**Product**

A CNC router with vacuum hold-down, for sheets up to 5 x 10 ft in wood, plastics and light metals.

**Who needs it and why**

- A system integrator installs it at a panel and sign maker's site and connects it to the services there.
- The customer loses cutting time whenever a sheet is changed.

**Work**

- Cut a full 5 x 10 ft sheet, or load one 5 x 5 ft blank while another is cut.
- Work and fixtures up to 300 mm high, and 200 kg evenly spread on each 5 x 5 ft area.
- Vacuum can be shut off where it isn't used. A lost hold stops the cut.
- Spindle of at least 11 kW and 20,000 rpm, for the customer's HSK-F63 holders.
- At least six tools, changed without the operator.
- Rows of holes at 32 mm pitch, lengthwise and crosswise, at least four in one stroke.

**Performance**

- Rapid moves: 45 m/min in both sheet directions, 20 m/min vertically.
- Position within ±0.2 mm over the sheet.
- Emergency stop to IEC 60204-1. A loaded work area stops within 100 mm from full speed.

**Site**

- Bay 10 m wide along the loading aisle, 6 m deep and 3.2 m high, with all auxiliaries.
- Total mass below 11 t, on the existing slab.
- 460 V three-phase, 40 kW. Air at 6 bar through a 1/2 inch line. Extraction hose of 100 mm.
- Fine dust and chips, two shifts, heated workshop.

**Business**

- 20 machines a year.
- Selling price about 260,000 USD; parts and labour at most 150,000 USD.
- The maker builds machine tools, with its own machining, fabrication, sheet metal, painting and assembly. Local suppliers offer castings, forgings, heat treatment, large-part machining, gears, plastics and electronics.

---

**Loading while cutting**

1. **Two tables pass under a fixed bridge.** Each is 1,524 mm square. They stand 6 mm apart and move together for a full sheet.
   - A single 10 ft table travelling lengthwise needs 2 x 3.05 = 6.1 m, more than the bay's depth, and can't be loaded during a cut.
   - A bridge travelling over fixed tables needs about 2.1 m of beam at 272 kg/m, or 570 kg, plus a head of about 700 kg and its legs. It also runs past the loader. A table with 250 kg on it is about 770 kg.

2. **The table stroke is 2,000 mm.** It covers the whole table and brings it out for loading. While cutting, a table's front edge stays 385 mm behind that of a parked one.

**A bridge that stays straight and light enough**

3. **The beam is a closed box, 610 x 576 mm, of 15 mm S235 plate.** With 6.9 kN of head at the middle of the 3,530 mm between columns, it sags FL³/48EI = 0.016 mm (I = 1.85 x 10⁹ mm⁴).
   - Filling it with mineral casting adds 1.78 m³ x 2.3 t/m³ = 4.1 t. That takes the machine from about 9.5 to 13.6 t, over the limit, so it stays hollow.

4. **The frame is welded, not cast.** Twenty machines a year and the cost aim don't justify large patterns. The base uses 400 x 300 x 12 box section. Both beds are bolted on, so each can be set square to the beam before it is dowelled.

**Fast axes in dust**

5. **Ball screws drive all main axes, under bellows on the tables and the carriage.** Racks suit long strokes, but their open teeth collect dust, and their backlash uses up tolerance.

6. **Each table has a turning 40 x 50 screw.** At 1,200 rpm it gives 60 m/min, but the amplifiers hold it to 900 rpm and 45 m/min (see 15).
   - The 19 N m motor gives 19 x 2π/0.05 x 0.9 = 2.15 kN. The spindle's 10.3 N m on a 12.7 mm cutter makes about 1.6 kN at its edge.
   - The longest free length is 2.47 m. With a 37 mm core, the screw whirls near 1,150 rpm if its rear end can tilt, and near 1,660 rpm if both ends are held square. Screws are usually kept below 80% of that, which is 920 rpm with a tilting end and leaves 900 rpm hardly any margin. Each end therefore gets a preloaded bearing pair. The rear pair floats 1 mm for thermal growth.

7. **The carriage screw stands still and its nut turns.** A turning 50 mm screw with 4.95 m free would whirl near 510 rpm, and 50 m/min needs 1,000. A 2:1 toothed belt drives the nut, and the 19 N m motor gives 4.3 kN. Three 12 mm dowels carry the 12.9 kN peak at an average of 38 N/mm² in shear.

8. **The Z slide is a 50 mm aluminium plate of about 81 kg.** Steel would add about 155 kg.
   - The whole slide is about 190 kg. A 100 mm air cylinder with a 25 mm rod lifts 7,363 mm² x 0.24 N/mm² = 1.77 kN, nearly all of its weight. The bay's height lets the cylinder stand upright on the saddle.
   - A 32 x 10 screw and a 12 N m motor give 6.8 kN. A brake holds the slide when power fails.

9. **Profile rails guide the main axes:** size 35 for the tables, 45 for the carriage and 30 for Z.

**One head for routing, boring and tool changes**

10. **The spindle is bought:** 13 kW, 24,000 rpm, HSK-F63, liquid-cooled.

11. **Eight tools ride with the carriage.** A fixed rack at the beam's end could cost 4.16 m of travel, 5 s each way. The carousel reaches the spindle in 330 mm.
    - Acetal forks snap into the holders' grooves, each prong springing 0.8 mm.
    - Eight 3 kg tools at 160 mm radius have 0.6 kg m² of inertia. The gear motor gives 33 N m through 5:1 gears, and so brings them to 8 rpm in 0.6 x 0.84/33 = 0.015 s, not counting its own inertia.

12. **A nine-spindle boring block stands in an L.** It drills five holes either way, sharing the corner. Lowered and fed, a drill reaches 68 mm below a 170 mm routing tool.

**Holding the sheet**

13. **Each table is an airtight steel tray in two zones, under phenolic grid decks.** Ribs leave at most 250 mm of deck unsupported. At 0.8 bar a simply supported strip would sag about 0.3 mm, so the machine skims the decks under vacuum.

14. **Each zone has a shut-off valve, a vent valve and a vacuum switch set at -0.5 bar.** The pump is 7.5 kW. Rated outputs then total 37.9 kW; an 11 kW pump would pass 41 kW.

**Stopping, cables and hoses**

15. **Four buttons, eight mats and a trip rope order a controlled stop.** Table, load and rotating parts act as about 940 kg. Stopping from 1 m/s in 0.15 s would take 6.3 kN, against a 6.45 kN peak. The amplifiers therefore limit the tables to 45 m/min, which cuts the braking force to 4.7 kN. If that fails and the table coasts, it carries 264 J into its shock absorber. A motor still driving at its peak adds 6.45 kN x 0.05 m = 320 J, which makes 584 J. The carriage and its rotating parts act as about 1,200 kg and carry 417 J at 50 m/min; its motor's 12.9 kN adds 645 J, which makes 1,062 J. All six absorbers are therefore rated at 1,360 J. The 620 J size would leave the tables 36 J to spare and fall 442 J short at the carriage.

16. **No wiring goes to the tables.** Their motors stay on the beds, and only two suction hoses flex with each table. Head cables run inside the beam to plugs in a junction box, then through an energy chain. Flexing lengths can be replaced without rewiring the beam.

**Making**

- Base, columns, beam and beds: saw the sections, laser-cut the plates, weld and stress-relieve. Then mill rail seats and pads in line. The beam, welded to its columns and base, needs a large-part machining supplier.
- Carriage: cut steel plate, welded. Then the main plate's seats are milled from 40 to 36 mm, and the saddle's from 25 to 23 mm.
- Screw brackets: cut and welded; bearing seats bored afterwards.
- Z plate: milled from 6061-T6 aluminium plate. Four risers are faced at one setting so the blocks line up.
- Caps, bellows cups and anchors: turned. Carousel gears: hobbed.
- Decks: routed phenolic laminate. Forks: milled acetal.
- Boxes and cabinet: laser-cut, folded and welded sheet. Guards: bent tube. Vacuum line: sawn PVC pipe.
- Bought: rails, screws, servos, spindle, boring unit, cylinders, chains, pump, chiller and controls.

**Assembly and service**

1. Level the painted frame and the separate front cross tube on their eight feet. Bolt the beds down, square them and dowel them.
2. Fit table rails, blocks and screw drives, then tables and decks.
3. Fit beam rails and the carriage drive, then the carriage with its Z drive.
4. Add the Z slide, spindle, hood and changer.
5. Add boxes, cabinet, air, vacuum, guards and mats. Wire and test.

Screwed covers open the beam's end and the boxes. Deck halves lift off from above.

**Check against the brief**

- Full sheet: met; 1,524 x 3,054 mm for a sheet of 1,524 x 3,048 mm, and the spindle passes every edge by at least 91 mm.
- Loading during a cut: missed until the carousel's switch and a guard between the tables are worked out (see weak spots). Near the inner edge, routing and boring will then wait while someone loads.
- Work height 300 mm: met; 355 mm clear under the carriage.
- 200 kg on each area: met; each table is rated for 250 kg, and its four blocks then carry about 1.9 kN each, against over 40 kN for their size.
- Vacuum shut-off and stop on lost hold: met; four zones, each with a valve and a switch that stops the cut at -0.5 bar.
- Spindle and holders: met; 13 kW, 24,000 rpm, HSK-F63 (at least 11 kW and 20,000 rpm).
- Tools: met; eight, two more than asked.
- Hole rows: met; five each way, not just four.
- Rapid moves: met; 45, 50 and 25 m/min for 45, 45 and 20.
- ±0.2 mm: to be tested. Motor encoders don't see screw growth: 10 K moves 2 m of table screw by 0.23 mm, and 3.05 m of the carriage's by up to 0.35 mm. The control therefore runs the axes warm before a shift's first cut, and its screw pitches are measured on a warm machine. The remaining drift has to be worked out; beyond ±0.2 mm the axes need linear scales.
- Stop within 100 mm: to be tested. Braking takes 56 mm from 45 m/min, which leaves 58 ms for reaction; from 60 m/min it would take 75 mm and leave 25 ms, with little torque to spare.
- IEC 60204-1: designed as a category 1 stop; to be tested.
- Bay: not shown until the fences are placed; about 8.7 x 5.9 m with auxiliaries and two rows of mats, and 2.8 m high, before the site's air and extraction hoses.
- Mass: the drawn parts add up to about 9.5 t, more than the first estimate of 8.6 t; to be weighed. The existing slab isn't shown to carry that: eight 90 mm feet bear up to 11.6 kN each on average, and its thickness and strength must be asked of the customer.
- 460 V and 40 kW: to be tested with losses. At 90% efficiency the rated outputs draw 42 kW, so the control holds the four axis drives to 10 kW together during cuts, 3 kW below their ratings and at some cost in feed. That leaves 34.9 / 0.9 = 38.8 kW.
- Extraction connection: met; 100 mm.
- Air: the 1/2 inch connection is met. The regulators are set to 5.5 bar, as 6 bar would leave nothing for the drop across filters and regulators. Tool release is to be tested at that setting and at the lowest supply pressure; the drawbar needs a booster if it then fails to release.
- Dust over two shifts: to be tested; the Z screw has no bellows, and needs them if dust gets into its nut.
- Cost: not costed; prices and hours must be summed against the 150,000 USD before release. Welded frames, motor encoders without linear scales, and PVC pipe serve it.

**Weak spots**

- One row of mats would reach 1,090 mm ahead of a parked table. ISO 13855 asks for 1,200 + 1,600 x 0.15 = 1,440 mm, even before reaction time. Two rows reach 2,110 mm, which leaves 0.4 s for reaction, and take the depth to 5.9 m of the bay's 6 m.
- Guarding of the sides and rear is missed: anyone can walk round the ends of the front mats to a moving table. The integrator must fence the sides, but where the fences stand has still to be worked out. They must close that way, let a 3,054 mm sheet pass over mats 3,000 mm wide, and keep the operator's panel in reach. The rear needs one too: bumpers and a rope 0.65 m high don't keep hands off a table, and the bay leaves only 0.1 m there. The model has neither these fences nor the carousel's switch, and the machine can't be released without them.
- When the spindle works at one table's inner edge, the carousel overhangs the other table's inner rear corner. A safety switch on the beam must stop the carriage short of there while anyone stands on that table's mats, so cuts within 0.2 m of the inner edge wait, and so does boring within 0.44 m of it on the table nearer the cabinet. The carriage's stopping distance must be added to both. This switch is missed too: for either table it must tell whether the carriage stands anywhere on the 2 m of beam past the limit, which a short dog passing over it can't do. Its sensing and its safety circuit have still to be worked out. A loader can also reach across the 6 mm gap to the moving table; the model lacks a guard there, which must come off for full sheets.
- At the bottom of its travel the spindle nose is 122 mm above the deck, so shorter tools can't reach it. The customer must be asked for the shortest; below 122 mm it needs a longer holder.
- The carriage nut lifts the sagging screw, about half of its 82 kg. Its life under that side load needs testing.

design.py (build123d, millimetres) builds the pieces and their assembly, and ends with product, the parts list, where each made piece names the folder of its shop programs. Its other words: bodies: what moves as one, the first standing still; joins: how the copies of a body hold; joints: a tree, each at 0 in the pose drawn; couples: gears, screws, belts and cables; cables: drawn only; order: each copy with the way it comes from, and how far; show: about six seconds of the product at work; beside: lies by the product; slings: cloth or cord fast to two bodies; yearly: how many are made in a year; spec: the ratings, loads, sizes and flows of such a product; drives: what moves each axis; tools: tool points with their payload. Part 1 of 8:

FILE: design.py
"""Fixed-bridge CNC router with two vacuum tables, 5 x 10 ft.

x runs with the tables toward the rear, y along the beam, z up. The beam's rear face is x = 0, and y = 0 lies between the tables.
"""
import math
from collections import namedtuple
from contextlib import contextmanager
from copy import copy
from itertools import pairwise

from build123d import *


# ---------------------------------------------------------------- sizes: bought parts and stock
Guide = namedtuple("Guide", "width height pitch screw sink top gap block_w block_l steel_l hole_x hole_y thread deep")
GUIDE_20 = Guide(20, 17.5, 60, (5, 16), 8.5, 30, 4.6, 44, 77.5, 50.5, 36, 32, 5, 6)  # profile rails and blocks to ISO 12090
GUIDE_30 = Guide(28, 26, 80, (8, 30), 12, 45, 6, 60, 97.4, 70, 40, 40, 8, 10)
GUIDE_35 = Guide(34, 29, 80, (8, 30), 12, 55, 7.5, 70, 112.4, 80, 50, 50, 8, 12)
GUIDE_45 = Guide(45, 38, 105, (12, 40), 17, 70, 9.5, 86, 139.4, 97, 60, 60, 10, 17)
Servo = namedtuple("Servo", "flange thick length pilot circle screw shaft reach key")
BIG_SERVO = Servo(180, 18, 250, 114.3, 200, 12, 35, 79, 10)  # 180 frame, tables and carriage
Z_SERVO = Servo(130, 12, 270, 110, 145, 8, 24, 58, 8)  # 130 frame with brake
CLEARANCE = {3: 3.4, 4: 4.5, 5: 5.5, 6: 6.6, 8: 9, 10: 11, 12: 13.5, 20: 22}
PITCH = {3: 0.5, 4: 0.7, 5: 0.8, 6: 1, 8: 1.25, 10: 1.5, 12: 1.75, 20: 2.5, 24: 3}
CAP_HEAD = {3: (5.5, 2.5), 4: (7, 3), 5: (8.5, 4), 6: (10, 5), 8: (13, 6), 10: (16, 8), 12: (18, 10), 20: (30, 17)}  # ISO 4762: head, key
WASHER = {6: (6.4, 12, 1.6), 10: (10.5, 20, 2), 12: (13, 24, 2.5)}  # ISO 7089
NUT = {6: (10, 5.2), 12: (18, 10.8)}  # ISO 4032: flats, height
CLINCH_HOLE = 8.7  # for an M6 clinch nut
COUNTERBORE = {5: 9.5, 6: 11, 8: 14, 10: 18, 12: 20}
DUPLEX_OD, DUPLEX_W, DUPLEX_CIRCLE, DUPLEX_BALL = 62, 30, 47, 7  # a pair of 60 degree ball screw bearings
BALL_BEARING, BEARING_SEAT = (25, 47, 12), 46.98  # 6005, and its N7 seat in the carousel
FLOAT = 1  # the bearing at a ball screw's free end can slide this far in its H7 seat, as the screw warms
NUT_CIRCLE, NUT_ANGLES = 93, (30, 150, 210, 330)  # flange of a 40 x 50 ball nut; cups and caps share it
LOCK_NUT_H, SET_SCREW = 20, (5, 6)
BUFFER_D, BUFFER_H, OVERTRAVEL, TRIP = 40, 30, 12, 6  # past the end of its travel an axis first trips its switch, and then meets its stop
ABSORBER_D, ABSORBER_BODY, ABSORBER_TIP, ABSORBER_STROKE = 45, (-106, 14), 70, 50  # from the face of its post
SWITCH_D, SWITCH_SPAN, SWITCH_GAP = 18, (-50, 16), 5  # the gap is that to a dog which passes over it
DOWEL_GRIP = 0.02  # reamed under a dowel's size
DRILL_POINT = 0.3  # of the diameter, at 118 degrees
LEAD_IN = 0.5  # chamfer at the mouth of a seat
EDGE_BREAK = 0.5  # ground off the cut edges that a hand can meet
FIT = 0.02  # taken off a shaft that slips into its bore
GROUND, FACING = 0.4, 2  # ground off the base of a bearing bracket, and milled off the seats of the carriage, after welding
SHOULDER, SEAT_GAP = 5, 2  # a rail is clamped against the shoulder of its seat
SHEET, LIP = 3, 32  # boxes and covers

# ---------------------------------------------------------------- sizes: base and columns
TUBE_W, TUBE_WALL, TUBE_R = 300, 12, 36
BASE_Z = (60, 460)
REAR_TUBE_X, MID_TUBE_X = 48, -920
FRONT_TUBE_X, FRONT_TUBE_HALF = -2585, 1400
CROSS_HALF = 1480  # where the cross tubes meet the columns' feet
BASE_X = (MID_TUBE_X - TUBE_W / 2, REAR_TUBE_X + TUBE_W / 2)
COLUMN_X, COLUMN_Y = (-488, 0), (1765, 2505)
COLUMN_PLATE, COLUMN_BACK, COLUMN_FRONT = 20, 15, 12
COLUMN_ROOM = COLUMN_Y[1] - COLUMN_Y[0] - 2 * COLUMN_PLATE
KNEE_Z, TOE_X = 770, -885  # the sloped front of a column
FOOT_TUBE_L = COLUMN_Y[1] - COLUMN_PLATE - CROSS_HALF
FOOT_HATCH, FOOT_HATCH_AT = 150, (42, 318)
FOOT_PLATE_Z, FOOT_REACH, FOOT_W, FOOT_SCREW_AT = (100, 125), 100, 110, 55
GUSSET_H, GUSSET_T = 115, 12
FOOT_Y, FRONT_FOOT_Y = 2410, 1335
PAD_D, PAD_H, PAD_SEAT, LEVEL_SCREW = 90, 16, 10, (24, 140)

# ---------------------------------------------------------------- sizes: beam
BEAM_X, BEAM_Y, BEAM_Z = (-610, 0), (-2645, 3015), (1233, 1809)
BEAM_WALL, BEAM_END = 15, 20
BEAM_MID_X, BEAM_SPLICE, BEAM_MID_Z = sum(BEAM_X) / 2, sum(BEAM_Y) / 2, sum(BEAM_Z) / 2
BEAM_HALF = BEAM_Y[1] - BEAM_END - BEAM_SPLICE
DIAPHRAGM_T, DIAPHRAGM_PITCH, DIAPHRAGMS, DIAPHRAGM_HOLE = 12, 680, 7, 320
BEAM_HATCH, HATCH_LAP = 318, 28
HOSE_HOLE, HOSE_HOLE_AT = 110, 2135  # cable ways; one is in the beam's floor, over the near column
BUSH_ROOM, GROMMET = 2, 16  # the plate behind a box leaves room for the barb of the box's bush
RATING_PLATE, RATING_PLATE_AT = (176, 66), (-2460, 1324)
WARNING_PLATE, WARNING_PLATE_AT = (200, 155), (2460, 1530)
TRAYS = {"near": (-2635, -2195), "middle": (-2005, -835), "far": (-640, -20)}
TRAY_T, TRAY_Z, TRAY_REACH, TRAY_LIP, TRAY_DROP = 4, 1550, 272, 36, 100

# ---------------------------------------------------------------- sizes: beds and tables (y from the bed's middle)
BED_Y, BED_W, BED_X = 765, 1010, (-2760, 442)
BED_LOW, BED_SKIRT, BED_TOP = 260, 70, 555
BED_PLATE, BED_END = 12, 15
BED_RUN = (BED_X[0] + BED_END, BED_X[1] - BED_END)
BED_RIB_T, BED_RIBS = 10, (-2300, -1650, -1130, -430)
CHIP_HOLE, CHIP_HOLES = (380, 260), (-1920, -1390, -780, -80)
BED_PAD, LUG, BED_BOLT_Y = (140, 120, 22), (100, 70, 35), 545
BED_SEAT = BASE_Z[1] + BED_PAD[2]
RAIL_TUBE, RAIL_TUBE_WALL = 150, 10
RAIL_Y = (BED_W - RAIL_TUBE) / 2
X_SEAT, X_SEATS = (60, 20), 4
X_RAIL_Z = BED_TOP + RAIL_TUBE + X_SEAT[1]
X_RAIL_L, X_RAIL_MID = 3200, sum(BED_X) / 2
X_TRAVEL, X_LEAD, X_SCREW_Z = 2000, 50, 660  # a preloaded bearing pair holds each end of the screw square, so that it doesn't whip at 45 m/min
UPRIGHT_T, UPRIGHT_W, BRACKET_BASE, BRACKET_W = 40, 150, 20, 300
X_BEARINGS = (-2605, 390)  # outer faces of the two bearing uprights
BASE_T, BRACKET_PAD, BRACKET_PAD_X, BRACKET_PAD_Y = 15 - GROUND, (140, 60), (-2660, 355), 115  # the pads are milled with the rail seats
MOTOR_PLATE_T = 20
TABLE, TABLE_X, BLOCK_X = 1524, -2168, 450
TABLE_PLATE, TABLE_BAR, TABLE_RIB, DIVIDER_W = 12, (30, 60), (25, 35), 60
SEAL, SEAL_T, SEAL_DEPTH, SEAL_INSET, SEAL_R = 12, 5, 3.5, 22, 12  # a foam strip under each deck, inside its screws, squeezed by 30 per cent
TABLE_Z = X_RAIL_Z + GUIDE_35.top
DECK_Z = TABLE_Z + TABLE_PLATE + TABLE_RIB[1]
TABLE_IN = TABLE / 2 - TABLE_BAR[0]
RIBS_X, RIB_L = (120, BLOCK_X - 55, BLOCK_X + 55), 660  # one on each side of a block; they stop short of the rim, and the air passes round them
STRINGER, STRINGER_WALL, STRINGER_Y = (50, 100), 5, 540  # under the table, beside its bed
DECK_T, GRID_PITCH, GRID, GROOVE = 33, 50, (29, 14), 6  # each deck is two halves, for the router's table
GROOVE_DEPTH, DECK_PORT, DECK_PORTS, PLUG_SINK = 4, 24, (-450, -150, 150, 450), 6  # the ports are tapped M24 x 1.5 for plugs
PLUG_SEAT, PLUG_COLLAR, PLUG_THREAD = 30, (29, 4), 14  # a plug's collar tightens and seals on the floor of a counterbore
PORT_X, PORT_Y, PORT_D, HOSE_Z = 230, 655, 48, 715
NUT_HOUSING = (90, 130, 60)  # long, wide, below the screw
STOP, STOP_AXIS, STRIKER = (40, 75, 145), 100, (65, 40, 200)  # the striker's stem is as long as a switch must see it
X_STOP_Y = BED_W / 2 - RAIL_TUBE - STOP[1] / 2
CUP_D, CUP_L, CUP_FLANGE, BELLOWS_D, FABRIC = 124, 34, 4, 150, 0.5
BELLOWS_ROOT, GUIDE_RING = {"table": 54, "beam": 64}, (170, 14, -60)  # deep pleats, which close to 3 mm each; the ring is across, thick and at y
CAP_D, CAP_T = 112, 12
X_SCREW_D, Y_SCREW_D, Z_SCREW_D, JOURNAL, DRIVE_END, KEY_RISE = 40, 50, 32, 30, 22, 3
X_NUT, Z_NUT = (73, 71, 114, 17), (50, 58, 80, 14)  # body across and long, flange across and thick

# ---------------------------------------------------------------- sizes: carriage
Y_TRAVEL, Y_LEAD = (0, 4160), 50
Y_SEAT, Y_SEATS, Y_RAIL_L, Y_RAIL_Z = (70, 25), 6, 5040, (1296, 1746)
Y_RAIL_X = BEAM_X[0] - Y_SEAT[1]
Y_SCREW = (-395, 1961)
POST_Y, POST_T, POST_W, POST_FOOT = (BEAM_Y[0], 2875), 25, 190, (270, 140)
ANCHOR_D, ANCHOR_T = 110, 25
CARRIAGE_T, CARRIAGE_Y, CARRIAGE_Z = 40 - 2 * FACING, (-2425, -1665), (1215, 2070)
CARRIAGE_BACK = Y_RAIL_X - GUIDE_45.top
CARRIAGE_FACE = CARRIAGE_BACK - CARRIAGE_T
PLATE_X = (CARRIAGE_FACE - FACING, CARRIAGE_BACK + FACING)  # the plate as rolled, round its milled seats
BLOCK_SEAT_W, FRONT_SEAT, FRONT_SEAT_R, SADDLE_SEAT_X = 100, (-1780, 2030), 25, -700
Y_BLOCKS = (-2365, -1835)
SADDLE_T, SADDLE_REAR, SADDLE_LOW = 25, -100, 1830
SADDLE_TOP = CARRIAGE_Z[1] + SADDLE_T
SADDLE_SEAT = SADDLE_TOP - FACING
CHEEK_T, CHEEK_REACH = 15, 205
DOG, DOG_X = (25, 50, 10), -582  # it keeps a switch tripped through the stroke of the shock absorber
NUT_PLATE_Y = (-2150, -2120)
RING_D, RING_FLANGE, RING_CIRCLE = 130, (166, 30), 148  # bearing ring of the driven nut
BELT_PITCH, BELT_W, BELT_Y, PULLEY_TEETH, PULLEY_SPAN = 8, 30, -2174, (56, 28), 197
PULLEY_SPIGOT = (62, 10)  # on the driven nut
Y_MOTOR, BELT_TAKE_UP = (Y_SCREW[0] + PULLEY_SPAN, Y_SCREW[1]), 8  # the motor slides in slots, to tension the belt
CASE_BAR, CASE_T, CASE_X, CASE_Z = (20, 55), 12, (-520, -80), (1850, 2066)
CASE_FACE = NUT_PLATE_Y[0] - CASE_BAR[1] - CASE_T
CHAIN_X, CHAIN_H, CHAIN_R, CHAIN_BEND_Y, CHAIN_LINK = (12, 262), 105, 355, -2705, 125
CHAIN_WALL, CHAIN_BAND = 1.2, 2  # the links of a chain are drawn as one thin shell
CHAIN_Z = (TRAY_Z + CHAIN_BAND + CHAIN_H / 2, TRAY_Z + CHAIN_BAND + 2 * CHAIN_R - CHAIN_H / 2)

# ---------------------------------------------------------------- sizes: Z slide
Z_TRAVEL, Z_LEAD = (-261, 247), 10  # at the bottom, the nose is 122 over the deck
RISER = (160, 60, 70)
Z_BLOCKS, Z_RAIL_L, Z_RAIL_Y = (1620, 1880), 920, (-2385, -1815)
Z_BACK = CARRIAGE_FACE - RISER[2] - GUIDE_30.top
Z_PLATE_T, Z_PLATE_Y, Z_PLATE_Z = 50, (CARRIAGE_Y[0], -1775), (1295, 2220)
Z_FACE = Z_BACK - Z_PLATE_T
Z_SCREW, BALANCE_Y = (Z_BACK + 70, -2100), -2275
CROSSHEAD_Y, CROSSHEAD_Z, CROSSHEAD_REACH = (-2315, -1985), (1721, 1781), 103
Z_BUFFER_Y, Z_SWITCH_Y, Z_TOP_SWITCH_Y = -2190, -2230, -2000
STEADY_Y, STEADY_Z, STEADY_REACH = (-2250, -2060), (1388, 1418), 82
Z_BLOCK_SIZE = (130, 166)  # bearing block under the Z motor
Z_HOUSING_H, Z_HOUSING_NECK = 122, 60  # between the bearing block and the Z motor
Z_MOTOR_Z = SADDLE_SEAT + UPRIGHT_T + Z_HOUSING_H
BALANCE_BORE, BALANCE_STROKE = 100, 560
SPINDLE, NOSE_Z, SPINDLE_BODY = (Z_FACE - 115, -2190), 1243, 142
SPACER_T, SPACER_W, SPACER_Z = 30, 190, (1505, 1805)
GROOVE_DROP, GROOVE_ROOT, GROOVE_FLANK, TOOL_L = 18, (55, 3.75), 30, 170  # V groove of HSK-F63 to DIN 69893-6, under the gauge face
HOOD_Z, HOOD_T, HOOD_R, HOOD_STROKE, BRUSH_H = 1408, 6, 110, 250, 90
HOOD_NECK, HOOD_COLLAR, SLEEVE_Z, SLEEVE_D = 20, 16, (1418, 1498), 186  # a pleated sleeve shuts the hood up to the spindle
DUCT_Y, DUCT_D, DUCT_TOP = -2040, 100, 2520  # takes the hose of the shop's extractor
LOOM = (Z_FACE - 72, -1895)  # where the cables and tubes come down to the Z slide
BRACKET_REACH, BRACKET_GUSSET = 190, 60
LIFTER_Y, LIFTER_W, LIFTER_T = -2340, 90, 40
BORING_Y, BORING_STROKE, BORING_RAIL_L, BORING_RAIL_Z, BORING_GAUGE = -1885, 120, 360, 1530, 100
BORING_BLOCKS, BORING_PLATE_T, BORING_PLATE_W, BORING_PLATE_Z = (1535, 1660), 20, 170, (1300, 1753)
BORING_BACK = Z_FACE - GUIDE_20.top
BORING_FACE = BORING_BACK - BORING_PLATE_T
GEARBOX_Z, DRILL_PITCH, DRILL_FEED = (1255, 1420), 32, 50
DRILLS = [(BORING_FACE - 32, BORING_Y + DRILL_PITCH * k) for k in (2, 1, 0, -1, -2)] + [(BORING_FACE - 32 - DRILL_PITCH * k, BORING_Y - 2 * DRILL_PITCH)
                                                                                        for k in (1, 2, 3, 4)]
SHELF_Z = (1765, 1785)  # carries the boring block's cylinder

# ---------------------------------------------------------------- sizes: tool changer
ARM_X, ARM_W, ARM_Z, ARM_FLANGE, ARM_WEB = (-1715, -1150), 110, (1577, 1765), 10, 8
ARM_Y = (SPINDLE[1] - ARM_W / 2, SPINDLE[1] + ARM_W / 2)
ARM_RIB_PITCH = 261
BOOM, BOOM_WALL, BOOM_FLANGE = (80, 160), 5, (20, 95, 340)
ARM_MID_X, ARM_MID_Z = sum(ARM_X) / 2, sum(ARM_Z) / 2
CHANGER_STROKE, CHANGER_RAIL_L, CHANGER_GAUGE, CHANGER_BLOCKS = 330, 540, 64, (-150, -60)
POCKETS, POCKET_R = 8, 160
CAROUSEL = (SPINDLE[0] - POCKET_R - CHANGER_STROKE, SPINDLE[1])
SLIDE_T, SLIDE_X, SLIDE_Y = 15, (-195, 40), (-60, 135)  # from the carousel's axis
SLIDE_TOP = ARM_Z[0] - GUIDE_20.top
SLIDE_LOW = SLIDE_TOP - SLIDE_T
COVER_R, COVER_T, COVER_Z, COVER_NOTCH = 205, 2, (1458, 1522), (105, 110)
MODULE, WHEEL_TEETH, PINION_TEETH, BACKLASH, WHEEL_Z, PINION_ANGLE = 2, 100, 20, 0.15, (1492, 1512), 135
GEAR_SPAN = MODULE * (WHEEL_TEETH + PINION_TEETH) / 2
PINION = (GEAR_SPAN * math.cos(math.radians(PINION_ANGLE)), GEAR_SPAN * math.sin(math.radians(PINION_ANGLE)))
HUB_D, HUB_LOW, DISC_R, DISC_T, FORK_T = 76, 1444, 125, 8, 8
GAUGE_Z = HUB_LOW - DISC_T - FORK_T / 2 + GROOVE_DROP  # gauge face of a holder in its fork
FORK_SEAT, FORK_MOUTH, FORK_TIP = 27.6, 26.7, (24, 30)
SENSOR_D, SENSOR_L, SENSOR_Z, SENSORS = 12, 40, WHEEL_Z[1] + 5, ((88, 90), (70, 66))  # radius and angle of the pocket and the home switch
FILLED_POCKETS, POCKET_WITH_BIT = (3, 4, 5), 4
RODLESS, RODLESS_PAD = 45, 15
DRIVER_T, DRIVER_TOP = 6, ARM_Z[1] + RODLESS + RODLESS_PAD
SMALL_CHAIN_Y, SMALL_CHAIN_H, SMALL_CHAIN_R, SMALL_CHAIN_BEND_X, SMALL_CHAIN_END = (-2264, -2224), 25, 125, -1762, -1250
SMALL_CHAIN_Z = (ARM_Z[1] + SHEET + CHAIN_BAND + SMALL_CHAIN_H / 2, ARM_Z[1] + SHEET + CHAIN_BAND + 2 * SMALL_CHAIN_R - SMALL_CHAIN_H / 2)
MAST_X, MAST_T = CAROUSEL[0] + SLIDE_X[0] + 6, 8

# ---------------------------------------------------------------- sizes: boxes, air, vacuum and guards
AIR_BOX = ((0, 357), (-2360, -1908), (552, 1150))
JUNCTION_BOX = ((0, 278), (20, 375), (1375, 1690))
HEAD_BOX = ((-420, 278), (-2445, -1800), (SADDLE_TOP, 2430))
CABINET = ((-400, 172), (BEAM_Y[1], 3495), (80, 2025))
CABINET_HOLE, PANEL_Z, PANEL_RISE = (-285, 1520), (110, 1380), 28
LIP_Y = (CABINET[1][1] - 2 * SHEET, CABINET[1][1] - SHEET)
SILL_GAP = 0.5  # room between each end of a sill and the cabinet's lip; seam sealer fills it before painting
GASKET, GASKET_INSET, DOOR_GAP = (12, 6), 19, 4  # foam, squeezed by a third
DOOR_Y = (LIP_Y[1] + DOOR_GAP, LIP_Y[1] + DOOR_GAP + SHEET)
DOOR_SWING, HINGE_OFFSET, HINGE_PITCH, LATCH_X = 120, 8, 750, 112
DOOR_RIB, DOOR_RIBS_X = (5, 25, 1840), (-325, 55)
CABINET_LEG, FOOT_NUT_H = (60, 25), 8  # the feet are screwed down to the floor when the machine has been levelled
CABINET_FOOT_M = 16  # thread diameter, M
CABINET_FOOT_PITCH = 2  # thread pitch
CABINET_FOOT_STUD = 80  # length of thread above the hexagon
CABINET_FOOT_D = 80  # base diameter
CABINET_FOOT_H = 35  # height from the floor to the hexagon's top
CABINET_FOOT_RIM = 5.2  # height of the base's rim
CABINET_FOOT_AF = 24  # hexagon for the spanner, across flats
CABINET_FOOT_HEX = 9  # height of the hexagon
CABINET_FOOT_BALL = 21  # ball diameter
CABINET_FOOT_PAD = 0  # thickness of the rubber pad under the base, 0 for none
BOARD, BOARD_CORNER, BOARD_AT, STANDOFF_H = (140, 80, 1.6), 3, (120, -1960), 10  # the standoffs are flush with the underside of the box
BOARD_PLUGS = ((-30, -31), (0, 31), (40, -31))  # control cable, valves, limit switch
TANK, TANK_D, TANK_Z, TANK_LUGS = (-258, -2660), 285, (400, 1075), (153, (564, 913))
SERVICE_PITCH, SERVICE_X, SERVICE_Z = 62, 78, (1035, 715)
GLANDS = ((198, 641), (241, 641), (284, 641), (256, 578))
LOCKOUT_Y, LOCKOUT_Z, LOCKOUT_W, LOCKOUT_BRACKET = -2765, 880, 100, 6
CHILLER = ((-1366, -650), (-3627, -2975), (88, 832))
PIPE_X, PIPE_Z, MAIN_D, BRANCH_D, DUCT_PIPE_D, HOSE_D = 815, 130, 114, 89, 48, 60  # 4, 3 and 1 1/2 inch schedule 40, and the hose over the last
BRANCH_Y = sorted(side * BED_Y + way * PORT_Y for side in (-1, 1) for way in (-1, 1))
VALVE_BORE, VALVE_STEM, VALVE_MID = DUCT_PIPE_D - 8, 8, 75
FITTING, SOCKET, FITTING_WALL, REDUCER_L, VALVE_L, DUCT_END = 70, 38, 6, 130, 132, -1130
RISER_Y, RISER_TOP, FILTER, FILTER_Z, PUMP_H = 3650, 1915, (190, 4600), 1425, 720
GUARD_D, GUARD_WALL, GUARD_R, GUARD_FLANGE = 42, 3, 85, (100, 8)
GUARD_X, GUARD_Y, GUARD_Z, GUARD_LEG_X = (-515, -2010), (2890, 1690), (152, 835, 350), -1740
BUMPER_X, BUMPER_Z, BUMPER_Y, BUMPER_END = 745, (385, 650), 290, 1560
ROPE_ENDS = ((-1850, 645), (2210, 750))  # a trip rope runs from column to column, round the tops of the bumpers
CONSOLE_Y, CONSOLE_TUBE, CONSOLE_WALL, CONSOLE_Z, CONSOLE_FLANGE = 1800, 80, 5, (200, 1600), (200, 260, 12)  # at the loading end
CONSOLE_PLATE, OPERATOR_PANEL, OPERATOR_Z = (420, 560, 6), (420, 480, 110), 1360  # on the far post
CONSOLE_STOP_Z, BUTTON_POST_Z = 980, (CONSOLE_Z[0], 1050)  # the near post carries only its stop button
MAT, MAT_T, MAT_X, MAT_Y = 1000, 14, -3020, 1500  # the mats' edges toward the tables
MAT_JOINT = 20  # between the two front rows, for the leads that link them

# ---------------------------------------------------------------- modelling helpers
REAR, FRONT, FAR, NEAR, UP, DOWN = (1, 0, 0), (-1, 0, 0), (0, 1, 0), (0, -1, 0), (0, 0, 1), (0, 0, -1)
AXES = {"x": REAR, "y": FAR, "z": UP}
CUT = Mode.SUBTRACT
SIDES = (-1, 1)
HERE, HALF_TURN = Location(), Rot(0, 0, 180)


def about(middle, size):
    return middle - size / 2, middle + size / 2


def onward(start, size):
    return start, start + size


def mid(span):
    return sum(span) / 2


def polar(radius, angles):
    return [(radius * math.cos(math.radians(a)), radius * math.sin(math.radians(a))) for a in angles]


def corners(across, along, centre=(0, 0)):
    return [(centre[0] + i * across / 2, centre[1] + k * along / 2) for i in SIDES for k in SIDES]


def row(count, pitch, middle=0):
    return [middle + (k - (count - 1) / 2) * pitch for k in range(count)]


def facing(origin, z_dir, x_dir=None):
    """A place whose z axis points along z_dir."""
    return Location(Plane(origin, x_dir=x_dir or (FAR if abs(z_dir[0]) > 0.9 else REAR), z_dir=z_dir))


def outline(points):
    """A sketch through (u, v) corners; a third number rounds that corner."""
    if sum(a[0] * b[1] - a[1] * b[0] for a, b in pairwise([*points, points[0]])) < 0:
        points = points[::-1]
    with BuildSketch() as sketch:
        Polygon(*[p[:2] for p in points], align=None)
        for u, v, radius in (p for p in points if len(p) > 2):
            fillet(sketch.vertices().sort_by_distance((u, v, 0))[0], radius)
    return sketch.sketch


def oblong(u, v, radius=0):
    with BuildSketch() as sketch:
        with Locations((mid(u), mid(v))):
            size = abs(u[1] - u[0]), abs(v[1] - v[0])
            RectangleRounded(*size, radius) if radius else Rectangle(*size)
    return sketch.sketch


def push(sketch, axis, span, mode=Mode.ADD):
    """Extrudes a sketch over a span of an axis. The sketch's u and v are the other two axes, in their order."""
    low, high = sorted(span)
    plane = {"x": Plane.YZ.offset(low), "y": Plane.XZ.offset(-low), "z": Plane.XY.offset(low)}[axis]
    extrude(plane * sketch, amount=high - low, dir=AXES[axis], mode=mode)


def slab(x, y, z, mode=Mode.ADD):
    with Locations((mid(x), mid(y), mid(z))):
        Box(*(abs(high - low) for low, high in (x, y, z)), mode=mode)


def rod(d, axis, span, centres=((0, 0),), mode=Mode.ADD):
    k = "xyz".index(axis)
    with Locations(*[facing((*c[:k], mid(span), *c[k:]), AXES[axis]) for c in centres]):
        Cylinder(d / 2, abs(span[1] - span[0]), mode=mode)


def turn(points, mode=Mode.ADD):
    """Revolves (radius, z) corners about the z axis."""
    revolve(Plane.XZ * outline(points), Axis.Z, mode=mode)


def holes(d, places, depth=SHEET):
    with Locations(*places):
        rod(d, "z", (-depth, depth), mode=CUT)


def slots(d, travel, places, span):
    """Each lies along the x axis of its place."""
    with BuildSketch() as sketch:
        SlotCenterToCenter(travel, d)
    for place in places:
        extrude(place * Pos(0, 0, span[0]) * sketch.sketch, amount=span[1] - span[0], dir=Plane(place).z_dir, mode=CUT)


def seat(d, place, depth):
    """A fitting bore with a lead-in, down the z axis of a place."""
    holes(d, [place * Pos(0, 0, -depth / 2)], depth / 2)
    with Locations(place):
        Cone(d / 2, d / 2 + LEAD_IN, LEAD_IN, align=(Align.CENTER, Align.CENTER, Align.MAX), mode=CUT)


def break_edges(plate, *ways, along=None, size=EDGE_BREAK):
    """Chamfers the outline of a plate on the face that looks each of these ways: all round, or along one axis where its ends are butt welded."""
    edges = ShapeList(edge for way in ways for edge in plate.faces().sort_by(Axis((0, 0, 0), way))[-1].outer_wire().edges())
    chamfer(edges.filter_by(along) if along else edges, size)


def hexagon(flats, span, mode=Mode.ADD):
    with BuildSketch() as sketch:
        RegularPolygon(flats / 2, 6, major_radius=False)
    push(sketch.sketch, "z", span, mode)


def wrap(first, r1, second, r2):
    """The outline of a band round two circles."""
    run = Vector(second) - Vector(first)
    lean = math.degrees(math.acos((r1 - r2) / run.length))
    left, right = (run.normalized().rotate(Axis.Z, side * lean) for side in SIDES)
    with BuildSketch() as sketch:
        for centre, radius in ((first, r1), (second, r2)):
            with Locations(centre):
                Circle(radius)
        Polygon(Vector(first) + left * r1, Vector(second) + left * r2, Vector(second) + right * r2, Vector(first) + right * r1, align=None)
    return sketch.sketch


def sector(radius, angles):
    with BuildSketch() as sketch:
        with BuildLine():
            first, middle, last = polar(radius, (angles[0], mid(angles), angles[1]))
            Polyline(last, (0, 0), first)
            ThreePointArc(first, middle, last)
        make_face()
    return sketch.sketch


def hollow_section(u, v, wall, radius, axis, span):
    push(oblong(u, v, radius), axis, span)
    push(oblong((u[0] + wall, u[1] - wall), (v[0] + wall, v[1] - wall), radius - wall), axis, span, CUT)


def fold(points, thickness, axis, span, radius=None):
    """Sheet bent along an axis: the points are one face, and the metal lies to their left."""
    radius = radius or thickness
    path = [Vector(p) for p in points]
    lefts = [(b - a).normalized().rotate(Axis.Z, 90) for a, b in pairwise(path)]
    face, back = [points[0]], [tuple(path[0] + lefts[0] * thickness)[:2]]
    for p, (a, b) in zip(path[1:], pairwise(lefts)):
        outside = a.cross(b).Z > 0
        q = p + (a + b) * (thickness / (1 + a.dot(b)))
        face.append((p.X, p.Y, radius + thickness * outside))
        back.append((q.X, q.Y, radius + thickness * (not outside)))
    push(outline([*face, points[-1], tuple(path[-1] + lefts[-1] * thickness)[:2], *back[::-1]]), axis, span)


def bent_tube(points, d, wall, radius):
    with BuildLine() as path:
        FilletPolyline(*points, radius=radius)
    with BuildSketch(Plane(points[0], z_dir=Vector(points[1]) - Vector(points[0]))) as ring:
        Circle(d / 2)
        Circle(d / 2 - wall, mode=CUT)
    sweep(ring.sketch, path.wire())


def spur_teeth(teeth):
    """Involute teeth, 20 degrees, 2.25 modules deep; one is centred on the x axis."""
    pitch = MODULE * teeth / 2
    base, root, tip = pitch * math.cos(math.radians(20)), pitch - 1.25 * MODULE, pitch + MODULE
    involute = lambda r: math.tan(a := math.acos(min(base / r, 1))) - a
    half = lambda r: math.degrees((math.pi * MODULE / 2 - BACKLASH) / (2 * pitch) + involute(pitch) - involute(r))
    radii = [root] * (root < base) + [max(root, base) + (tip - max(root, base)) * k / 3 for k in range(4)]
    flank = [(r, -half(r)) for r in radii] + [(r, half(r)) for r in radii[::-1]]
    return outline([polar(r, [360 * k / teeth + a])[0] for k in range(teeth) for r, a in flank])


class Screws:
    """A pattern of screws: their size, the way they are driven, where their heads bear, and what they grip."""

    def __init__(self, size, way, seats, grip, kind="Screw", washers=False):
        self.washer = WASHER[size[0]][2] if washers else 0
        (self.d, self.length), self.grip, self.kind = size, grip + self.washer, kind
        self.places = [facing(seat, tuple(-v for v in way)) * Pos(0, 0, self.washer) for seat in seats]

    def at(self, *frames):
        moved = copy(self)
        moved.places = [frame * place for frame in frames for place in self.places]
        return moved

    def bore(self, d, span):
        with Locations(*self.places):
            rod(d, "z", span, mode=CUT)

    def clear(self):
        self.bore(CLEARANCE[self.d], (-self.grip, 0))

    def sink(self, depth):
        self.clear()
        self.bore(COUNTERBORE[self.d], (0, depth))

    def tap(self, depth=None):
        self.bore(self.d, (-self.grip - (depth or self.length - self.grip + 3), -self.grip))

    def ream(self, depth=None):
        """For dowels: through the grip, or that deep beyond it."""
        self.bore(self.d - DOWEL_GRIP, (-self.grip - depth, -self.grip) if depth else (-self.grip, 0))

    def ream_blind(self, d, depth, inward=-1):
        """For dowels: from the parting face, that deep away from the heads or toward them; the hole ends in the drill's point."""
        with Locations(*(place * Pos(0, 0, -self.grip) * Rot(90 - 90 * inward, 0, 0) for place in self.places)):
            rod(d, "z", (0, depth), mode=CUT)
            with Locations((0, 0, depth)):
                Cone(d / 2, 0, DRILL_POINT * d, align=(Align.CENTER, Align.CENTER, Align.MIN), mode=CUT)

    def clinch(self):
        self.bore(CLINCH_HOLE, (-self.grip - SHEET, -self.grip))

    def behind(self, depth=0):
        """The places that face away from the heads, that far beyond the grip."""
        return [place * Pos(0, 0, -self.grip - depth) * Rot(180, 0, 0) for place in self.places]

    def threads(self, depth=None):
        ends = -self.grip, -self.grip - (depth or self.length - self.grip + 3)
        return [thread(False, self.d, *((place * Pos(0, 0, z)).position for z in ends)) for place in self.places]


def thread(male, d, start, end, pitch=None):
    return {"male": male, "d": d, "pitch": pitch or PITCH[d], "from": list(start), "to": list(end)}


def cover_screws(way, seats, grip=SHEET):
    return Screws((6, 16 if grip > SHEET else 10), way, seats, grip, "Button screw")


def rail_screws(guide, length):
    return Screws(guide.screw, DOWN, [(x, 0, guide.height - guide.sink) for x in row(round(length / guide.pitch), guide.pitch)], guide.height - guide.sink)


def seat_places(length, count):
    """A rail's seat is welded on in lengths that the mill can take"""
    return [Pos(x, 0, 0) for x in row(count, length / count)]


def block_screws(guide, length, grip):
    return Screws((guide.thread, length), DOWN, [(*p, guide.top + grip) for p in corners(guide.hole_x, guide.hole_y)], grip)


def servo_screws(servo, length, grip=0):
    """In the motor's own frame: its flange lies on z = 0, and its shaft points down."""
    return Screws((servo.screw, length), DOWN, [(*p, servo.thick) for p in polar(servo.circle / 2, (45, 135, 225, 315))], servo.thick + grip)


def flange_screws(length, grip):
    return Screws((10, length), DOWN, [(*p, grip) for p in polar(NUT_CIRCLE / 2, NUT_ANGLES)], grip)


class Enclosure:
    """A sheet steel box: a shell bent along its length, two welded ends and a screwed cover or a door. Its back lies on its own z = 0."""

    def __init__(self, spans, opens, along, screws=2):
        k, n = opens.index(1), along.index(1)
        self.depth, self.length, self.width = (spans[i][1] - spans[i][0] for i in (k, n, 3 - k - n))
        origin = [spans[i][0] if i == k else mid(spans[i]) for i in range(3)]
        self.place = facing(origin, opens, tuple(Vector(along).cross(Vector(opens))))
        self.inward = self.place.inverse()
        self.screws = cover_screws(DOWN, [(side * (self.width / 2 - 20), y, self.depth) for side in SIDES for y in row(screws, (self.length - 70) / (screws - 1))])

    def shell(self):
        half, top = self.width / 2, self.depth - SHEET
        fold([(LIP - half, top), (-half, top), (-half, 0), (half, 0), (half, top), (half - LIP, top)], SHEET, "y", about(0, self.length - 2 * SHEET))
        if self.screws.places:
            self.screws.clinch()

    def end(self):
        push(oblong(about(0, self.width), (0, self.depth - SHEET), 2 * SHEET), "y", about(0, SHEET))

    def plain_end(self):
        """It has no holes, and serves at either end."""
        with BuildPart() as part:
            self.end()
            break_edges(part, NEAR, FAR)
        return part.part

    def cover(self):
        with BuildPart() as part:
            push(oblong(about(0, self.width), about(0, self.length), 6), "z", (self.depth - SHEET, self.depth))
            self.screws.clear()
            break_edges(part, UP, DOWN)
        return part.part

    def end_place(self, side):
        return self.place * Pos(0, side * (self.length - SHEET) / 2, 0)


# ---------------------------------------------------------------- where things sit, and the screws that hold them
TUBES_X = (REAR_TUBE_X, MID_TUBE_X, FRONT_TUBE_X)
FEET = {(x, side * y): Pos(x + way * TUBE_W / 2, side * y, 0) * Rot(0, 0, 90 - 90 * way) for side in SIDES  # the front ones, and those between the beds
        for x, y, way in ((REAR_TUBE_X, FOOT_Y, 1), (REAR_TUBE_X, 0, -1), (MID_TUBE_X, FOOT_Y, -1), (MID_TUBE_X, 0, -1), (FRONT_TUBE_X, FRONT_FOOT_Y, -1))}
FOOT_HATCH_PLACE = {side: facing((FOOT_HATCH_AT[0], side * COLUMN_Y[1], FOOT_HATCH_AT[1]), (0, side, 0)) for side in SIDES}
FOOT_HATCH_SCREWS = cover_screws(DOWN, [(*p, SHEET) for p in corners(FOOT_HATCH - 20, FOOT_HATCH - 20)])
BEAM_HATCH_PLACE = facing((BEAM_MID_X, BEAM_Y[0], BEAM_MID_Z), NEAR)
BEAM_HATCH_SCREWS = cover_screws(DOWN, [(*p, SHEET) for p in corners(BEAM_HATCH - 24, BEAM_HATCH - 24)])
RATING_PLACE, WARNING_PLACE = (facing((0, *at), REAR) for at in (RATING_PLATE_AT, WARNING_PLATE_AT))
RATING_SCREWS, WARNING_SCREWS = (Screws((3, 8), DOWN, [(*p, 1) for p in corners(w - 12, h - 12)], 1) for w, h in (RATING_PLATE, WARNING_PLATE))
TRAY_SCREWS = {name: Screws((8, 16), FRONT, [(TRAY_T, y, TRAY_Z - TRAY_DROP + 20) for y in (span[0] + 40, mid(span), span[1] - 40)], TRAY_T)
               for name, span in TRAYS.items()}

GUARD_SCREWS = Screws((8, 20), DOWN, [(*p, GUARD_FLANGE[1]) for p in polar(37, (90, 210, 330))], GUARD_FLANGE[1])
GUARD_ON_COLUMN = {side: facing((GUARD_X[0], side * COLUMN_Y[1], GUARD_Z[0]), (0, side, 0), (side, 0, 0)) for side in SIDES}
GUARD_ON_TUBE = {side: facing((BASE_X[0], side * GUARD_Y[1], GUARD_Z[2]), FRONT) for side in SIDES}
BUMPER_ON_BED = {side: facing((BED_X[1], side * BUMPER_Y, BUMPER_Z[0]), REAR) for side in SIDES}
CONSOLE_ON_CAP = {side: facing((FRONT_TUBE_X, side * (FRONT_TUBE_HALF + TUBE_WALL), mid(BASE_Z)), (0, side, 0)) for side in SIDES}
CONSOLE_SCREWS = Screws((12, 35), DOWN, [(*p, CONSOLE_FLANGE[2]) for p in corners(150, 200)], CONSOLE_FLANGE[2])
CONSOLE_PLACES = {side: Pos(FRONT_TUBE_X, side * CONSOLE_Y, 0) for side in SIDES}
CONSOLE_STOP, CONSOLE_FACE = (facing((-CONSOLE_TUBE / 2, 0, z), FRONT, NEAR) for z in (CONSOLE_STOP_Z, OPERATOR_Z))
MAT_PLACES = [Pos(MAT_X - MAT / 2, y, 0) for y in row(3, MAT)] + [Pos(MAT_X + MAT / 2, side * (MAT_Y + MAT / 2), 0) for side in SIDES]
OUTER_MAT_PLACES = [Pos(-MAT - MAT_JOINT, 0, 0) * place for place in MAT_PLACES[:3]]  # the second row, toward the aisle

BED_BOLT = Screws((20, 55), DOWN, [(0, BED_BOLT_Y, BED_SEAT + LUG[2])], LUG[2])
BED_DOWEL = Screws((12, 50), DOWN, [(33, BED_BOLT_Y, BED_SEAT + LUG[2])], LUG[2])  # reamed when the bed is square to the beam
BED_SEATS = [Pos(x, 0, 0) * way for x in TUBES_X for way in (HERE, HALF_TURN)]
TUBE_HATCHES = [facing((BED_X[1], side * RAIL_Y, BED_TOP + RAIL_TUBE / 2), REAR) for side in SIDES]
TUBE_HATCH_SCREWS = cover_screws(DOWN, [(side * 52, 0, SHEET) for side in SIDES])
X_RAIL_PLACE = Pos(X_RAIL_MID, 0, X_RAIL_Z)
X_BLOCK_PLACES = [Pos(x, y, X_RAIL_Z) for x, y in corners(2 * BLOCK_X, 2 * RAIL_Y)]
X_BLOCK_SCREWS = block_screws(GUIDE_35, 20, TABLE_PLATE).at(*X_BLOCK_PLACES)
X_ENDS = (facing((X_BEARINGS[0], 0, X_SCREW_Z), FRONT, NEAR), facing((X_BEARINGS[1], 0, X_SCREW_Z), REAR))  # z outward, y up
X_MOTOR_PLACE = facing((BED_X[0], 0, X_SCREW_Z), FRONT, NEAR)
UNDER_FACE = Pos(0, 0, -UPRIGHT_T) * Rot(180, 0, 0)
CUP_SCREWS, CAP_SCREWS, X_NUT_SCREWS = flange_screws(16, CUP_FLANGE), flange_screws(25, CAP_T), flange_screws(40, CUP_FLANGE + 17)
BIG_SERVO_SCREWS = servo_screws(BIG_SERVO, 35)
COUPLING_X = (BED_X[0] + MOTOR_PLATE_T, X_BEARINGS[0])
COUPLING_COVER_SCREW = cover_screws(NEAR, [(mid(COUPLING_X), UPRIGHT_W / 2 + SHEET, X_SCREW_Z - 18)])
COUPLING_COVER_SCREWS = COUPLING_COVER_SCREW.at(HERE, Pos(2 * mid(COUPLING_X), 0, 0) * HALF_TURN)
MOTOR_BASE_X, END_BASE_X = (BED_X[0], X_BEARINGS[0] + UPRIGHT_T), (BRACKET_PAD_X[1] - BRACKET_PAD[0] / 2, BED_X[1])
BRACKET_TOP = BED_TOP + BRACKET_BASE
PAD_PLACES = [[Pos(x, side * BRACKET_PAD_Y, 0) for side in SIDES] for x in BRACKET_PAD_X]  # under the motor's bracket, and under the end's
PAD_SCREWS = Screws((12, 35), DOWN, [(side * 45, 0, BRACKET_TOP) for side in SIDES], BRACKET_BASE)
PAD_DOWEL = Screws((12, 30), DOWN, [(0, 0, BRACKET_TOP)], BRACKET_BASE)  # reamed when the screw is in line with the rails
HOUSING_FACES = [facing((side * NUT_HOUSING[0] / 2, 0, X_SCREW_Z), (side, 0, 0)) for side in SIDES]
HOUSING_SCREWS = Screws((12, 35), DOWN, [(*p, TABLE_Z + TABLE_PLATE) for p in corners(60, 90)], TABLE_PLATE)
DECK_SINK, DECK_COUNTERBORE = 13, 13
DECK_SCREWS = Screws((6, 35), DOWN, [(*p, DECK_Z + DECK_T - DECK_SINK) for p in [(x, y) for x in row(5, 350) for y in (10, TABLE / 2 - 10)]
                                     + [(side * (TABLE / 2 - 10), TABLE / 4) for side in SIDES]], DECK_T - DECK_SINK, washers=True)
TABLE_DECK_SCREWS = DECK_SCREWS.at(HERE, HALF_TURN)
PORT_PLACES = [Pos(PORT_X, side * PORT_Y, TABLE_Z) for side in SIDES]
PORT_SCREWS = Screws((6, 16), UP, [(0, side * 42, -6) for side in SIDES], 6)

Y_RAIL_PLACES = [facing((Y_RAIL_X, 0, z), FRONT) for z in Y_RAIL_Z]
Y_BLOCK_PLACES = [facing((Y_RAIL_X, y, z), FRONT) for y in Y_BLOCKS for z in Y_RAIL_Z]
Y_BLOCK_SCREWS = block_screws(GUIDE_45, 50, CARRIAGE_T).at(*Y_BLOCK_PLACES)
POSTS = (Pos(Y_SCREW[0], POST_Y[0], 0), Pos(Y_SCREW[0], POST_Y[1], 0) * HALF_TURN)  # y inward from the outer face
POST_SCREWS = Screws((12, 35), DOWN, [(side * 116, POST_T + y, BEAM_Z[1] + BRACKET_BASE) for side in SIDES for y in (30, 115)], BRACKET_BASE)
POST_OUT, POST_IN = facing((0, 0, Y_SCREW[1]), NEAR), facing((0, POST_T, Y_SCREW[1]), FAR, UP)
ANCHOR_SCREWS = Screws((8, 40), DOWN, [(*p, ANCHOR_T) for p in polar(34, (90, 210, 330))], ANCHOR_T)
Y_NUT_PLACE, Y_MOTOR_PLACE = (facing((x, NUT_PLATE_Y[1], z), FAR) for x, z in (Y_SCREW, Y_MOTOR))
NUT_PLATE_T = NUT_PLATE_Y[1] - NUT_PLATE_Y[0]
Y_MOTOR_BOLTS = servo_screws(BIG_SERVO, 65, NUT_PLATE_T)
RING_SCREWS = Screws((8, 50), DOWN, [(*p, RING_FLANGE[1]) for p in polar(RING_CIRCLE / 2, range(0, 360, 60))], RING_FLANGE[1])
RING_CUP, CASE_CUP = Pos(0, 0, RING_FLANGE[1]), facing((Y_SCREW[0], CASE_FACE, Y_SCREW[1]), NEAR)
PULLEY_Z = about(BELT_Y - NUT_PLATE_Y[1], BELT_W + 6)  # along the screw, from the nut plate's far face
PULLEY_SCREWS = Screws((8, 50), UP, [(*p, PULLEY_Z[0]) for p in polar(38, (45, 135, 225, 315))], BELT_W + 6)
CASE_BARS_X = (CASE_X[0] + CASE_BAR[0] / 2, CASE_X[1] - CASE_BAR[0] / 2)
CASE_SCREWS = Screws((8, 90), FAR, [(0, CASE_FACE, z) for z in row(2, 72, Y_SCREW[1])], CASE_T + CASE_BAR[1])
CASE_ALL_SCREWS = CASE_SCREWS.at(*[Pos(x, 0, 0) for x in CASE_BARS_X])
CASE_GAP = (CASE_FACE + CASE_T, NUT_PLATE_Y[0])
CASE_FLOOR_SCREW = cover_screws(UP, [(0, mid(CASE_GAP), CASE_Z[0] - SHEET)])
CASE_FLOOR_SCREWS = CASE_FLOOR_SCREW.at(*[Pos(x, 0, 0) for x in CASE_BARS_X])
OILER_PLACE = facing((Y_MOTOR[0] - 10, CASE_FACE, Y_SCREW[1]), NEAR)
OILER_SCREWS = cover_screws(DOWN, [(side * 48, 40, SHEET) for side in SIDES])
NUT_PLATE_TOP_SCREWS = Screws((10, 45), DOWN, [(x, mid(NUT_PLATE_Y), SADDLE_TOP) for x in (-660, -560, -460)], SADDLE_T)
NUT_PLATE_END_SCREWS = Screws((10, 60), REAR, [(CARRIAGE_FACE, mid(NUT_PLATE_Y), z) for z in about(1930, 120)], CARRIAGE_T + FACING)
NUT_PLATE_TOP_DOWELS = Screws((12, 50), DOWN, [(x, mid(NUT_PLATE_Y), SADDLE_TOP) for x in (-510, -305)], SADDLE_T)  # they carry the thrust
NUT_PLATE_END_DOWEL = Screws((12, 60), REAR, [(CARRIAGE_FACE, mid(NUT_PLATE_Y), 1930)], CARRIAGE_T + FACING)

RISER_PLACES = [facing((CARRIAGE_FACE, y, z), FRONT, UP) for y in Z_RAIL_Y for z in Z_BLOCKS]
RISER_SINK = 30
RISER_SCREWS = Screws((12, 60), DOWN, [(side * 64, 0, RISER[2] - RISER_SINK) for side in SIDES], RISER[2] - RISER_SINK)
Z_BLOCK_PLACE = Pos(0, 0, RISER[2] + GUIDE_30.top) * Rot(180, 0, 0)
Z_BLOCK_SCREWS = block_screws(GUIDE_30, 50, 42).at(Z_BLOCK_PLACE)
Z_RAIL_PLACES = [facing((Z_BACK, y, mid(Z_PLATE_Z)), REAR, UP) for y in Z_RAIL_Y]
Z_BEARING_PLACE, Z_MOTOR_PLACE = Pos(*Z_SCREW, SADDLE_SEAT + UPRIGHT_T), Pos(*Z_SCREW, Z_MOTOR_Z)
Z_BEARING_SINK = 11
Z_BEARING_SCREWS = Screws((10, 50), DOWN, [(*p, -Z_BEARING_SINK) for p in corners(44, 140)], UPRIGHT_T - Z_BEARING_SINK)
Z_HOUSING_DOWELS, Z_DOWEL_DEPTH = Screws((8, 20), DOWN, [(side * 56, -side * 36, 10) for side in SIDES], 10), 12
Z_SERVO_SCREWS = servo_screws(Z_SERVO, 150, Z_HOUSING_H)
Z_NUT_PLACE = facing((*Z_SCREW, CROSSHEAD_Z[0]), DOWN, FAR)
Z_NUT_SCREWS = Screws((8, 30), DOWN, [(*p, 14) for p in polar(32.5, (45, 135, 225, 315))], 14)
CROSSHEAD_SCREWS = Screws((10, 60), REAR, [(Z_FACE + 12, y, mid(CROSSHEAD_Z)) for y in row(4, 80, mid(CROSSHEAD_Y))], Z_PLATE_T - 12)

STEADY_SCREWS = Screws((10, 60), FRONT, [(PLATE_X[1], y, mid(STEADY_Z)) for y in (Z_SCREW[1] - 55, Z_SWITCH_Y + 20)], CARRIAGE_T + FACING)
Z_SWITCHES = (Pos(Z_SCREW[0], Z_SWITCH_Y, STEADY_Z[1]), facing((Z_SCREW[0], Z_TOP_SWITCH_Y, CARRIAGE_Z[1]), DOWN))
BALANCE_PLACE, BALANCE_PORT = Pos(Z_SCREW[0], BALANCE_Y, SADDLE_SEAT), facing((BALANCE_BORE / 2 + 7.5, 0, 38), REAR)
BALANCE_SCREWS = Screws((10, 35), DOWN, [(*p, 16) for p in corners(60, 144)], 16)
SPINDLE_SCREWS = Screws((8, 60), REAR, [(Z_FACE - SPACER_T - 14, SPINDLE[1] + side * 83, z) for side in SIDES for z in row(3, 130, mid(SPACER_Z))], SPACER_T + 14)
LIFTER_LOW = HOOD_Z + HOOD_T + 16
LIFTER_SCREWS = Screws((6, 55), REAR, [(Z_FACE - LIFTER_T, y, z) for y, z in corners(28, 200, (LIFTER_Y, LIFTER_LOW + 135))], LIFTER_T)
HOOD_SCREWS = Screws((6, 16), UP, [(Z_FACE - LIFTER_T / 2 - 2, LIFTER_Y + side * 16, HOOD_Z) for side in SIDES], HOOD_T)
BRUSH_SCREWS = Screws((5, 16), DOWN, [(SPINDLE[0] + u, SPINDLE[1] + v, HOOD_Z + HOOD_T) for u, v in polar(HOOD_R - 8, (30, 150, 230, 310))], HOOD_T)
SLIDE_BRACKET_SCREWS = Screws((6, 16), DOWN, [(mid((Z_FACE, Z_BACK)), y, Z_PLATE_Z[1] + SHEET) for y in row(4, 160, -2110)], SHEET, "Button screw")
BORING_RAIL_PLACES = [facing((Z_FACE, y, BORING_RAIL_Z), FRONT, UP) for y in about(BORING_Y, BORING_GAUGE)]
BORING_BLOCK_PLACES = [facing((Z_FACE, y, z), FRONT, UP) for y in about(BORING_Y, BORING_GAUGE) for z in BORING_BLOCKS]
BORING_BLOCK_SCREWS = block_screws(GUIDE_20, 25, BORING_PLATE_T).at(*BORING_BLOCK_PLACES)
GEARBOX_SCREWS = Screws((8, 30), FRONT, [(BORING_BACK, y, z) for y, z in corners(44, 80, (BORING_Y, 1360))], BORING_PLATE_T)
BORING_CYLINDER_PLACE = Pos(BORING_BACK - BORING_PLATE_T / 2, BORING_Y, SHELF_Z[1])
BORING_CYLINDER_SCREWS = Screws((6, 30), UP, [(*p, SHELF_Z[0] - SHELF_Z[1]) for p in corners(38, 38)], SHELF_Z[1] - SHELF_Z[0])
SHELF_SCREWS = Screws((8, 65), FRONT, [(Z_BACK, BORING_Y + side * 30, mid(SHELF_Z)) for side in SIDES], Z_PLATE_T)

BOOM_SCREWS = Screws((12, 45), REAR, [(PLATE_X[0] - BOOM_FLANGE[0], y, z) for y, z in corners(45, 270, (CARRIAGE_Y[1] - BOOM_FLANGE[1] / 2, ARM_MID_Z))],
                     BOOM_FLANGE[0], washers=True)
CHANGER_RAIL_PLACES = [facing((ARM_MID_X - 10, y, ARM_Z[0]), DOWN) for y in about(SPINDLE[1], CHANGER_GAUGE)]
RODLESS_PLACE = Pos(ARM_MID_X, SPINDLE[1], ARM_Z[1])
RODLESS_SCREWS = Screws((5, 55), DOWN, [(*p, RODLESS) for p in corners(530, 28)], RODLESS)
RODLESS_PAD_X = ARM_MID_X - CHANGER_STROKE / 2 - CAROUSEL[0]
CHANGER_BLOCK_PLACES = [facing((x, y, ARM_Z[0]), DOWN) for x in CHANGER_BLOCKS for y in about(0, CHANGER_GAUGE)]
CHANGER_BLOCK_SCREWS = block_screws(GUIDE_20, 20, SLIDE_T).at(*CHANGER_BLOCK_PLACES)
AXLE_SCREWS = Screws((6, 25), DOWN, [(*p, SLIDE_TOP) for p in polar(26, (0, 120, 240))], SLIDE_T, washers=True)
CAROUSEL_COVER_SCREWS = cover_screws(UP, [(*p, COVER_Z[1] - COVER_T) for p in polar(26, (60, 180, 300))], COVER_T)
GEARMOTOR_SCREWS = Screws((5, 25), UP, [(PINION[0] + u, PINION[1] + v, SLIDE_LOW) for u, v in polar(23, (45, 135, 225, 315))], SLIDE_T)
PINION_WASHER = (5.3, 15, 1.2)
PINION_SCREW = Screws((5, 12), UP, [(0, 0, WHEEL_Z[0] - PINION_WASHER[2])], PINION_WASHER[2] + 0.5)
RETAINER_T = 5
RETAINER_SCREW = Screws((8, 20), UP, [(0, 0, HUB_LOW - RETAINER_T)], RETAINER_T + 0.5)
DISC_SCREWS = Screws((6, 20), UP, [(*p, HUB_LOW - DISC_T) for p in polar(31, (45, 135, 225, 315))], DISC_T)
FORK_PLACES = [Rot(0, 0, 360 * k / POCKETS) * Pos(POCKET_R, 0, HUB_LOW - DISC_T - FORK_T) for k in range(POCKETS)]
FORK_SCREWS = Screws((5, 16), UP, [(-48, side * 13, 0) for side in SIDES], FORK_T)
SENSORS_AT = [polar(radius, [angle])[0] for radius, angle in SENSORS]
FLAGS = Screws((6, 10), DOWN, [(*p, WHEEL_Z[1]) for (radius, angle), count in zip(SENSORS, (POCKETS, 1))  # heads for the switches to see
                               for p in polar(radius, range(angle, angle + 360, 360 // count))], 0, "Button screw")
DRIVER_X, DRIVER_Y = (SLIDE_X[0], SLIDE_X[0] + 78), ARM_W / 2 + 8
DRIVER_FOOT_SCREWS = Screws((6, 16), DOWN, [(x, DRIVER_Y + 48, SLIDE_TOP + DRIVER_T) for x in about(mid(DRIVER_X), 44)], DRIVER_T)
DRIVER_TOP_SCREWS = Screws((6, 16), DOWN, [(x, 0, DRIVER_TOP + DRIVER_T) for x in about(RODLESS_PAD_X, 40)], DRIVER_T, washers=True)
SMALL_TRAY_SCREWS = Screws((5, 10), DOWN, [(x, ARM_Y[0] + 12, ARM_Z[1] + SHEET) for x in about(SMALL_CHAIN_END + 40, 36)], SHEET)
SMALL_CHAIN_ENDS = [facing((x, mid(SMALL_CHAIN_Y), z), FRONT) for x, z in zip((SMALL_CHAIN_END, MAST_X), SMALL_CHAIN_Z)]
SMALL_CHAIN_SCREWS = Screws((4, 16), UP, [(side * 14, 0, -MAST_T) for side in SIDES], MAST_T)

AIR, JUNCTION = Enclosure(AIR_BOX, REAR, UP), Enclosure(JUNCTION_BOX, REAR, UP, 3)
HEAD, MAINS = Enclosure(HEAD_BOX, UP, REAR, 3), Enclosure(CABINET, FAR, UP, 0)
AIR_BOX_SCREWS = Screws((8, 16), DOWN, [(*p, SHEET) for p in corners(340, 500)], SHEET).at(AIR.place)
JUNCTION_SCREWS = Screws((8, 16), DOWN, [(x, y, SHEET) for x in (35, 125) for y in (-110, 110)], SHEET).at(JUNCTION.place)
JUNCTION_HOLE = (JUNCTION_BOX[1][0] + 72, mid(JUNCTION_BOX[2]))
CHAIN_PLUGS = ((50, 150, 55), facing((SHEET, 205, mid(JUNCTION_BOX[2])), REAR))  # screwed to the beam, through the box
HEAD_BOX_SCREWS = Screws((8, 16), DOWN, [(*p, SADDLE_TOP + SHEET) for p in corners(220, 480, (-260, mid(HEAD_BOX[1])))], SHEET)
HEAD_HOLE, HEAD_HOLE_D, UNIT_HOLE = (-260, -1900), 46, 50
CABINET_SCREWS = Screws((10, 25), NEAR, [(x, BEAM_Y[1] + SHEET, z) for x, z in corners(260, 330, (-210, 1590))], SHEET, washers=True)
HINGE_AXIS = (CABINET[0][0] - HINGE_OFFSET, DOOR_Y[1] + HINGE_OFFSET)
